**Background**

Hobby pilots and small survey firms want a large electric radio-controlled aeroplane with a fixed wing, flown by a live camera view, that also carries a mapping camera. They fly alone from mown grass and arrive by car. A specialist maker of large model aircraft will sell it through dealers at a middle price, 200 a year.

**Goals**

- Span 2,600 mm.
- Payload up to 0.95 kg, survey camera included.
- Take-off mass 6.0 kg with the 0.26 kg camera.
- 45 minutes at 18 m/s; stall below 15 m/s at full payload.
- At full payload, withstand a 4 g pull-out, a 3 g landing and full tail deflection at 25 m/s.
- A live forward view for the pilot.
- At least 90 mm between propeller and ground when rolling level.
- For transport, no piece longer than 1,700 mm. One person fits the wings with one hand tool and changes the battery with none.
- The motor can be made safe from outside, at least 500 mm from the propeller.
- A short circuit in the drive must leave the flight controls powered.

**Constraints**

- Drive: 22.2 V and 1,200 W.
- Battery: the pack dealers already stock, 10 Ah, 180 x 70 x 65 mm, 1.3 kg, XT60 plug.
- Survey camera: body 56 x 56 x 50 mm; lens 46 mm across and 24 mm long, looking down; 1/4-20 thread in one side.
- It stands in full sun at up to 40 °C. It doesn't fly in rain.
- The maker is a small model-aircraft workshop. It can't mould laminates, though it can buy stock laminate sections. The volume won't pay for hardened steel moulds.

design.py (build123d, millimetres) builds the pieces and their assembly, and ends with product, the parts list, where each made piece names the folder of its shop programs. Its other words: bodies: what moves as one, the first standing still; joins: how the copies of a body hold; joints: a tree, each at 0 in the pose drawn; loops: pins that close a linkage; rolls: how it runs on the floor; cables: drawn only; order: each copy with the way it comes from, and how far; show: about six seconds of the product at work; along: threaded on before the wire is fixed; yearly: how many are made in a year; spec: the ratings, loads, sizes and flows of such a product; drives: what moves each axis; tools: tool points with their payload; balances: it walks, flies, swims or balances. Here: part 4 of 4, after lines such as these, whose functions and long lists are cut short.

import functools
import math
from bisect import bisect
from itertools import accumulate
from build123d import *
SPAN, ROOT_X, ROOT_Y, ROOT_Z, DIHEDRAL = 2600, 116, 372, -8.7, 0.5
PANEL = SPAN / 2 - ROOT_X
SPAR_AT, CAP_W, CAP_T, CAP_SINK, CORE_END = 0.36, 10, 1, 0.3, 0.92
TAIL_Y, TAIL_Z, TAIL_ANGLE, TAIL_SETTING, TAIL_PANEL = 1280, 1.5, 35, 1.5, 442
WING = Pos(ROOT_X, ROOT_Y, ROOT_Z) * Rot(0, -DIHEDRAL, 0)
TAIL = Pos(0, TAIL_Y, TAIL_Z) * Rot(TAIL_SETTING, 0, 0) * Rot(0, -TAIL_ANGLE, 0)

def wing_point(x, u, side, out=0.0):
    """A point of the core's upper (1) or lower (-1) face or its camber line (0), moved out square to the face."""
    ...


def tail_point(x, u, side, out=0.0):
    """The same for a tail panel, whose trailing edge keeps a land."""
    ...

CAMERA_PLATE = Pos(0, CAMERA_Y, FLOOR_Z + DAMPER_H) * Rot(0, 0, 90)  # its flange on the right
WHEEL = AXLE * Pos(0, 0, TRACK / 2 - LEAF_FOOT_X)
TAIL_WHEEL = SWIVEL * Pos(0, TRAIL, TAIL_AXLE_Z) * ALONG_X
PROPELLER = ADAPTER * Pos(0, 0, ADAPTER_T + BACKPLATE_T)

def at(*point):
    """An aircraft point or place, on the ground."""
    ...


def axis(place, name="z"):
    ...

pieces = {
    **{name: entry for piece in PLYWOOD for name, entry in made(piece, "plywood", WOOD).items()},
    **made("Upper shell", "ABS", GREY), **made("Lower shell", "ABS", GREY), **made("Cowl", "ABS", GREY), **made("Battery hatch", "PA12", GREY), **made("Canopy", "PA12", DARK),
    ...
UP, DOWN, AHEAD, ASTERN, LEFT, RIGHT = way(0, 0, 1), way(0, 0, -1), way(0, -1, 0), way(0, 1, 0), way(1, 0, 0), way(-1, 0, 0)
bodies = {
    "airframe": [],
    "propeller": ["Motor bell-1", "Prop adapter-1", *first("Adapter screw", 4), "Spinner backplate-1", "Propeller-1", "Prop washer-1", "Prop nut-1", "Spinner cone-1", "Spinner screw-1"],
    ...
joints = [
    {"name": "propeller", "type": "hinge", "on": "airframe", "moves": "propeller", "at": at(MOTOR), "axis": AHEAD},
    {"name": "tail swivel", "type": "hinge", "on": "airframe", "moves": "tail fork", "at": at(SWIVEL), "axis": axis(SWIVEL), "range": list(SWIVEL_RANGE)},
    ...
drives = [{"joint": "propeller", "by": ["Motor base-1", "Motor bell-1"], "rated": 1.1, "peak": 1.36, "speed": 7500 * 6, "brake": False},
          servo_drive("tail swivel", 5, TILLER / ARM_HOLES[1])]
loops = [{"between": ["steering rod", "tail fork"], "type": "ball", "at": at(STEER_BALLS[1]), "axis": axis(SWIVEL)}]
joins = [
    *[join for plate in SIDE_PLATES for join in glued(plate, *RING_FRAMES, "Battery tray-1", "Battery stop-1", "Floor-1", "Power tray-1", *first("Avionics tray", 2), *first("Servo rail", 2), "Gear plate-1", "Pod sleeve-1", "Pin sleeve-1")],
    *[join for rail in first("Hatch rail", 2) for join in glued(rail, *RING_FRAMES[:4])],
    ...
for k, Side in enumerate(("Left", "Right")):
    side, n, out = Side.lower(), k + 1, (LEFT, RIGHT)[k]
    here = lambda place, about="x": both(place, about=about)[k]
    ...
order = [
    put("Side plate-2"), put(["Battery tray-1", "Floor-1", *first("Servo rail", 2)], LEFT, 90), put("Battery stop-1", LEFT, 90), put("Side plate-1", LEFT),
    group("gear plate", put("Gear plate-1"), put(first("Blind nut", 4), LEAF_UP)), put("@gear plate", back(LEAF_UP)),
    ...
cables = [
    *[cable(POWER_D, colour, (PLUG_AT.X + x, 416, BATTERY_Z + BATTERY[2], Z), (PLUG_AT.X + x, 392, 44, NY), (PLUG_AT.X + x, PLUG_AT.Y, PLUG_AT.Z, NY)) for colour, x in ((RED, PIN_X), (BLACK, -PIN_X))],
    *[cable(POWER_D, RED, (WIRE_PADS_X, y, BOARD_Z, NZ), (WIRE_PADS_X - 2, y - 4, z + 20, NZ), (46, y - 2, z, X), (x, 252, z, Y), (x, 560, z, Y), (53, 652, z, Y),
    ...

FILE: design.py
product = {
    "name": "FPV aeroplane, 2,600 mm span, V-tail",
    "yearly": 200,
    "pieces": pieces,
    "bodies": bodies,
    "joins": joins,
    "joints": joints,
    "loops": loops,
    "drives": drives,
    "tools": [{"on": "Camera plate-1", "at": at(CAMERA_PLATE), "payload_kg": 0.95}],
    "balances": True,
    "rolls": {"along": [0, -1, 0], "wheels": [["left wheel", "Tyre-1"], ["right wheel", "Tyre-2"], ["tail wheel", "Tail tyre-1"]]},
    "cables": cables,
    "order": order,
    "show": [
        {"move": {"left aileron": 20, "right aileron": -12}, "seconds": 0.6},
        {"move": {"left aileron": -12, "right aileron": 20}, "seconds": 0.8},
        {"move": {"left aileron": 0, "right aileron": 0, "left ruddervator": 25, "right ruddervator": -25, "tail swivel": 25}, "seconds": 0.7},
        {"move": {"left ruddervator": -25, "right ruddervator": 25, "tail swivel": -25}, "seconds": 0.8},
        {"move": {"left ruddervator": 0, "right ruddervator": 0, "tail swivel": 0, "propeller": 720}, "seconds": 0.8},
        {"move": {"left ruddervator": 15, "right ruddervator": 15, "propeller": 5040, "roll": 900}, "seconds": 2.5, "steady": True},
    ],
    "spec": {
        "grams": 6000,
        "size": [SPAN, None, None], "volts": 22.2, "watts": 1200,
        "loads": [  # at full payload: a pull-out of 4 g, a landing of 3 g, full ruddervator at 25 m/s, static thrust
            {"on": "Spar web-1", "newtons": 110, "way": UP, "at": at(WING * Pos(wing_point(0.43 * PANEL, SPAR_AT, 0)))},
            {"on": "Axle-1", "newtons": 100, "way": [0, 0, 1], "at": at(WHEEL)},
            {"on": "Tail fork-1", "newtons": 50, "way": [0, 0, 1], "at": at(TAIL_WHEEL)},
            {"on": "Stabiliser-1", "newtons": 18, "way": axis(TAIL), "at": at(TAIL * Pos(tail_point(0.47 * TAIL_PANEL, 0.4, 0)))},
            {"on": "Prop adapter-1", "newtons": 55, "way": AHEAD, "at": at(PROPELLER)},
        ],
    },
}
